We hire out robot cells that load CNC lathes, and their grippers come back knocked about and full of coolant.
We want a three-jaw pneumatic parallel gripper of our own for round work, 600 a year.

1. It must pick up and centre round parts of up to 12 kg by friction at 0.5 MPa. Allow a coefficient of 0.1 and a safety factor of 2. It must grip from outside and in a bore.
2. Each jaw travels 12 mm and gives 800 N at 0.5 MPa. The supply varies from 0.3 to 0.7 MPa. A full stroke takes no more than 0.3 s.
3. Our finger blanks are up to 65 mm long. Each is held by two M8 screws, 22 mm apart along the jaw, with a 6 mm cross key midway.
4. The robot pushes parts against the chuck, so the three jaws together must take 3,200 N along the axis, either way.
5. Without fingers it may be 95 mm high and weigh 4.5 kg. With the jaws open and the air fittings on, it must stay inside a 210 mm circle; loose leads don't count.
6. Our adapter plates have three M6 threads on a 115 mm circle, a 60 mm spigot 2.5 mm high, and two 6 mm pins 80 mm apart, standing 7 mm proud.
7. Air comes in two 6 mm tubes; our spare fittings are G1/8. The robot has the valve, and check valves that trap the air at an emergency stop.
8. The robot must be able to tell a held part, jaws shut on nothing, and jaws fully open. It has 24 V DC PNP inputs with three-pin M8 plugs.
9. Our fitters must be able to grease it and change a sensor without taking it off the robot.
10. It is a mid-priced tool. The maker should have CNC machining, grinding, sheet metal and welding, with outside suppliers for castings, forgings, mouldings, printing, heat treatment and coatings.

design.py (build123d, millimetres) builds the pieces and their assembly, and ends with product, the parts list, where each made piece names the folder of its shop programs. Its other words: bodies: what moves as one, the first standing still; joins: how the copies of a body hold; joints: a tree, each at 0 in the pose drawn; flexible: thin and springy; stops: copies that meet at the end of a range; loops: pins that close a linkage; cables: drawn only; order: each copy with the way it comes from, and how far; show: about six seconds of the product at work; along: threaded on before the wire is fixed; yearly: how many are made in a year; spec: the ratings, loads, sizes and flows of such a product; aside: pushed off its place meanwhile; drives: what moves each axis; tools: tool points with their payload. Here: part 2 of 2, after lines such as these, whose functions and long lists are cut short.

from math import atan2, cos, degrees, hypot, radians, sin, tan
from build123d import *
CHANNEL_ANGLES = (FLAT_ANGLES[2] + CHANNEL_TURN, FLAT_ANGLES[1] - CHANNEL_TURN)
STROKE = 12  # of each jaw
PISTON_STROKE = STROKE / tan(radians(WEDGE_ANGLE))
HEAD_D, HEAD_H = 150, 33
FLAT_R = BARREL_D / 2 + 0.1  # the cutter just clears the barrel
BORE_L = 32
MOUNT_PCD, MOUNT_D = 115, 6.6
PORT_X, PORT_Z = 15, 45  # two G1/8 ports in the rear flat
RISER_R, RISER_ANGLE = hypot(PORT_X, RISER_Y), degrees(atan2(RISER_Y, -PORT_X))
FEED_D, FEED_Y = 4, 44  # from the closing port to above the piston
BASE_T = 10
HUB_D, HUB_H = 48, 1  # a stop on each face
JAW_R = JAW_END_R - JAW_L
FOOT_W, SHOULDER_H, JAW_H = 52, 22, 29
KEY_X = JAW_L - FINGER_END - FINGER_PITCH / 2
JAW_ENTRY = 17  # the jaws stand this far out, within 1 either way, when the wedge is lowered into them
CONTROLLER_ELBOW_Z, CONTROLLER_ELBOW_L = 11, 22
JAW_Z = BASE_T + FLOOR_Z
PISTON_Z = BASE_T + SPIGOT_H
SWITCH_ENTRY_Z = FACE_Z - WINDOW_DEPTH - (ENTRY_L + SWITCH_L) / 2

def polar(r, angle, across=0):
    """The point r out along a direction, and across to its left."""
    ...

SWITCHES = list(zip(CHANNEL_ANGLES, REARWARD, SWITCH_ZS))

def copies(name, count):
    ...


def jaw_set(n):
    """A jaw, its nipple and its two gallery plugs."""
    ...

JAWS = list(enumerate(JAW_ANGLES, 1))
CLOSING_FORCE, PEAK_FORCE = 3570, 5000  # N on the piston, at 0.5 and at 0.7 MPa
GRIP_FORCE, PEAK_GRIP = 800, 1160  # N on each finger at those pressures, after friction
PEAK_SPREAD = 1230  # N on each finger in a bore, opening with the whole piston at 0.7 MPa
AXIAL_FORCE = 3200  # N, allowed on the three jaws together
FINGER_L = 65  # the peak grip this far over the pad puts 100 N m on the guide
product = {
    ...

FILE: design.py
    "order": [
        {"put": ["Body-1"]},
        {"put": ["Face plug-1"], "from": [0, 0, 1], "travel": 15},
        {"put": ["Rod seal-1"], "from": [0, 0, -1], "travel": 50},
        {"put": ["Rod bush-1"], "from": [0, 0, -1], "travel": 45},
        {"put": ["Base dowel-1"], "from": [0, 0, -1], "travel": 15},
        *[step for n, a in JAWS for step in (
            {"group": f"jaw {n}", "steps": [
                {"put": [f"Jaw-{n}"]},
                *[{"put": [fitting], "from": [*polar(1, a + turn), 0], "travel": 25} for fitting, turn in zip(jaw_set(n)[1:], (0, -90, 90))]]},
            {"put": [f"@jaw {n}"], "from": [*polar(1, a), 0], "travel": 70})],
        {"group": "wedge", "steps": [{"put": ["Wedge-1"]}, {"put": ["Rod dowel-1"], "from": [0, 0, -1], "travel": 10}]},
        # The jaws lie loose in their slots, JAW_ENTRY out. The wedge is lowered straight by its lifting thread: the rod enters
        # its bush, the toes drop through the jaws' mouths onto the hooks, and the rest of the way draws the jaws home
        {"put": ["@wedge"], "from": [0, 0, 1], "travel": 65, "aside": {copy: [*polar(JAW_ENTRY, a), 0] for n, a in JAWS for copy in jaw_set(n)}},
        {"group": "piston", "steps": [
            {"put": ["Piston-1"]},
            {"put": copies("Magnet", 2), "from": [0, 0, 1], "travel": 10},
            {"put": ["Piston seal-1"], "from": [0, 0, -1], "travel": 10},
            {"put": ["Guide ring-1"], "from": [0, 0, 1], "travel": 10},
            {"put": ["Joint seal-1"], "from": [0, 0, 1], "travel": 10}]},
        # One arm holds the wedge down; the other holds the piston by its two threads, turned to the front jaw
        {"put": ["@piston"], "from": [0, 0, -1], "travel": 30},
        {"put": ["Piston bolt-1"], "from": [0, 0, -1], "travel": 40},
        {"group": "base", "steps": [
            {"put": ["Base plate-1"]},
            {"put": ["Passage plug-1"], "from": [*polar(1, RISER_ANGLE), 0], "travel": 10},
            {"put": ["Base seal-1", "Port seal-1"], "from": [0, 0, 1], "travel": 10}]},
        {"put": ["@base"], "from": [0, 0, -1], "travel": 20},
        {"put": copies("Base screw", 6), "from": [0, 0, -1], "travel": 25},
        {"put": ["Cover-1"], "from": [0, 0, 1], "travel": 15},
        {"put": copies("Cover screw", 3), "from": [0, 0, 1], "travel": 15},
        {"put": copies("Speed controller", 2), "from": [0, 1, 0], "travel": 15},
        # A switch is laid into the top of its groove from the side, and slid down
        *[{"put": [f"Switch-{n}"], "path": [[0, 0, SWITCH_ENTRY_Z - z], [*polar(20, a), 0]]} for n, (a, _, z) in enumerate(SWITCHES, 1)],
        {"put": copies("Plug", 2), "from": [0, 1, 0], "travel": 15},
        *[{"put": [f"{name}-{n}"], "from": [*polar(1, a), 0], "travel": 15}
          for n, a in enumerate(CHANNEL_ANGLES, 1) for name in ("Switch screw", "Lead clamp", "Clamp screw")],
        {"put": ["Label-1"], "from": [0, -1, 0], "travel": 20},
    ],
    "show": [
        {"move": {"piston": PISTON_STROKE}, "seconds": 1.2},
        {"move": {"piston": PISTON_STROKE / 3}, "seconds": 1},
        {"move": {"piston": PISTON_STROKE / 3}, "seconds": 1.2},
        {"move": {"piston": PISTON_STROKE}, "seconds": 1},
        {"move": {"piston": 0}, "seconds": 1.4},
    ],
    "spec": {
        "grams": 3500,
        "size": [HEAD_D, None, JAW_Z + JAW_H],
        "volts": 24,  # of the switches
        "mates": [["Body-1", "G1/8"], ["Base plate-1", f"PCD {MOUNT_PCD}"], ["Jaw-1", "M8"]],
        "work": [{"drive": "piston", "by": "fluid", "out": "jaw 1", "travel": STROKE, "newtons": GRIP_FORCE, "rated": CLOSING_FORCE / len(JAWS)}],
        "loads": [{"in": "Body-1", "bar": 7},
                  *[{"on": f"Jaw-{n}", "newtons": AXIAL_FORCE / len(JAWS), "way": [0, 0, way]} for n, _ in JAWS for way in (-1, 1)],
                  *[{"on": f"Jaw-{n}", "newtons": force, "way": [*polar(way, a), 0], "at": [*polar(JAW_R + KEY_X, a), JAW_Z + JAW_H + FINGER_L]}
                    for force, way in ((PEAK_GRIP, 1), (PEAK_SPREAD, -1)) for n, a in JAWS]],
        "flows": [{"of": "air", "bar": 7, "bore": 2.5, "in": [x, FLAT_R + CONTROLLER_ELBOW_Z, BASE_T + PORT_Z - CONTROLLER_ELBOW_L + 2], "out": [x, FEED_Y, z]}
                  for x, z in ((-PORT_X, PISTON_Z + HUB_H / 2), (PORT_X, BASE_T + BORE_L - HUB_H))],
    },
}
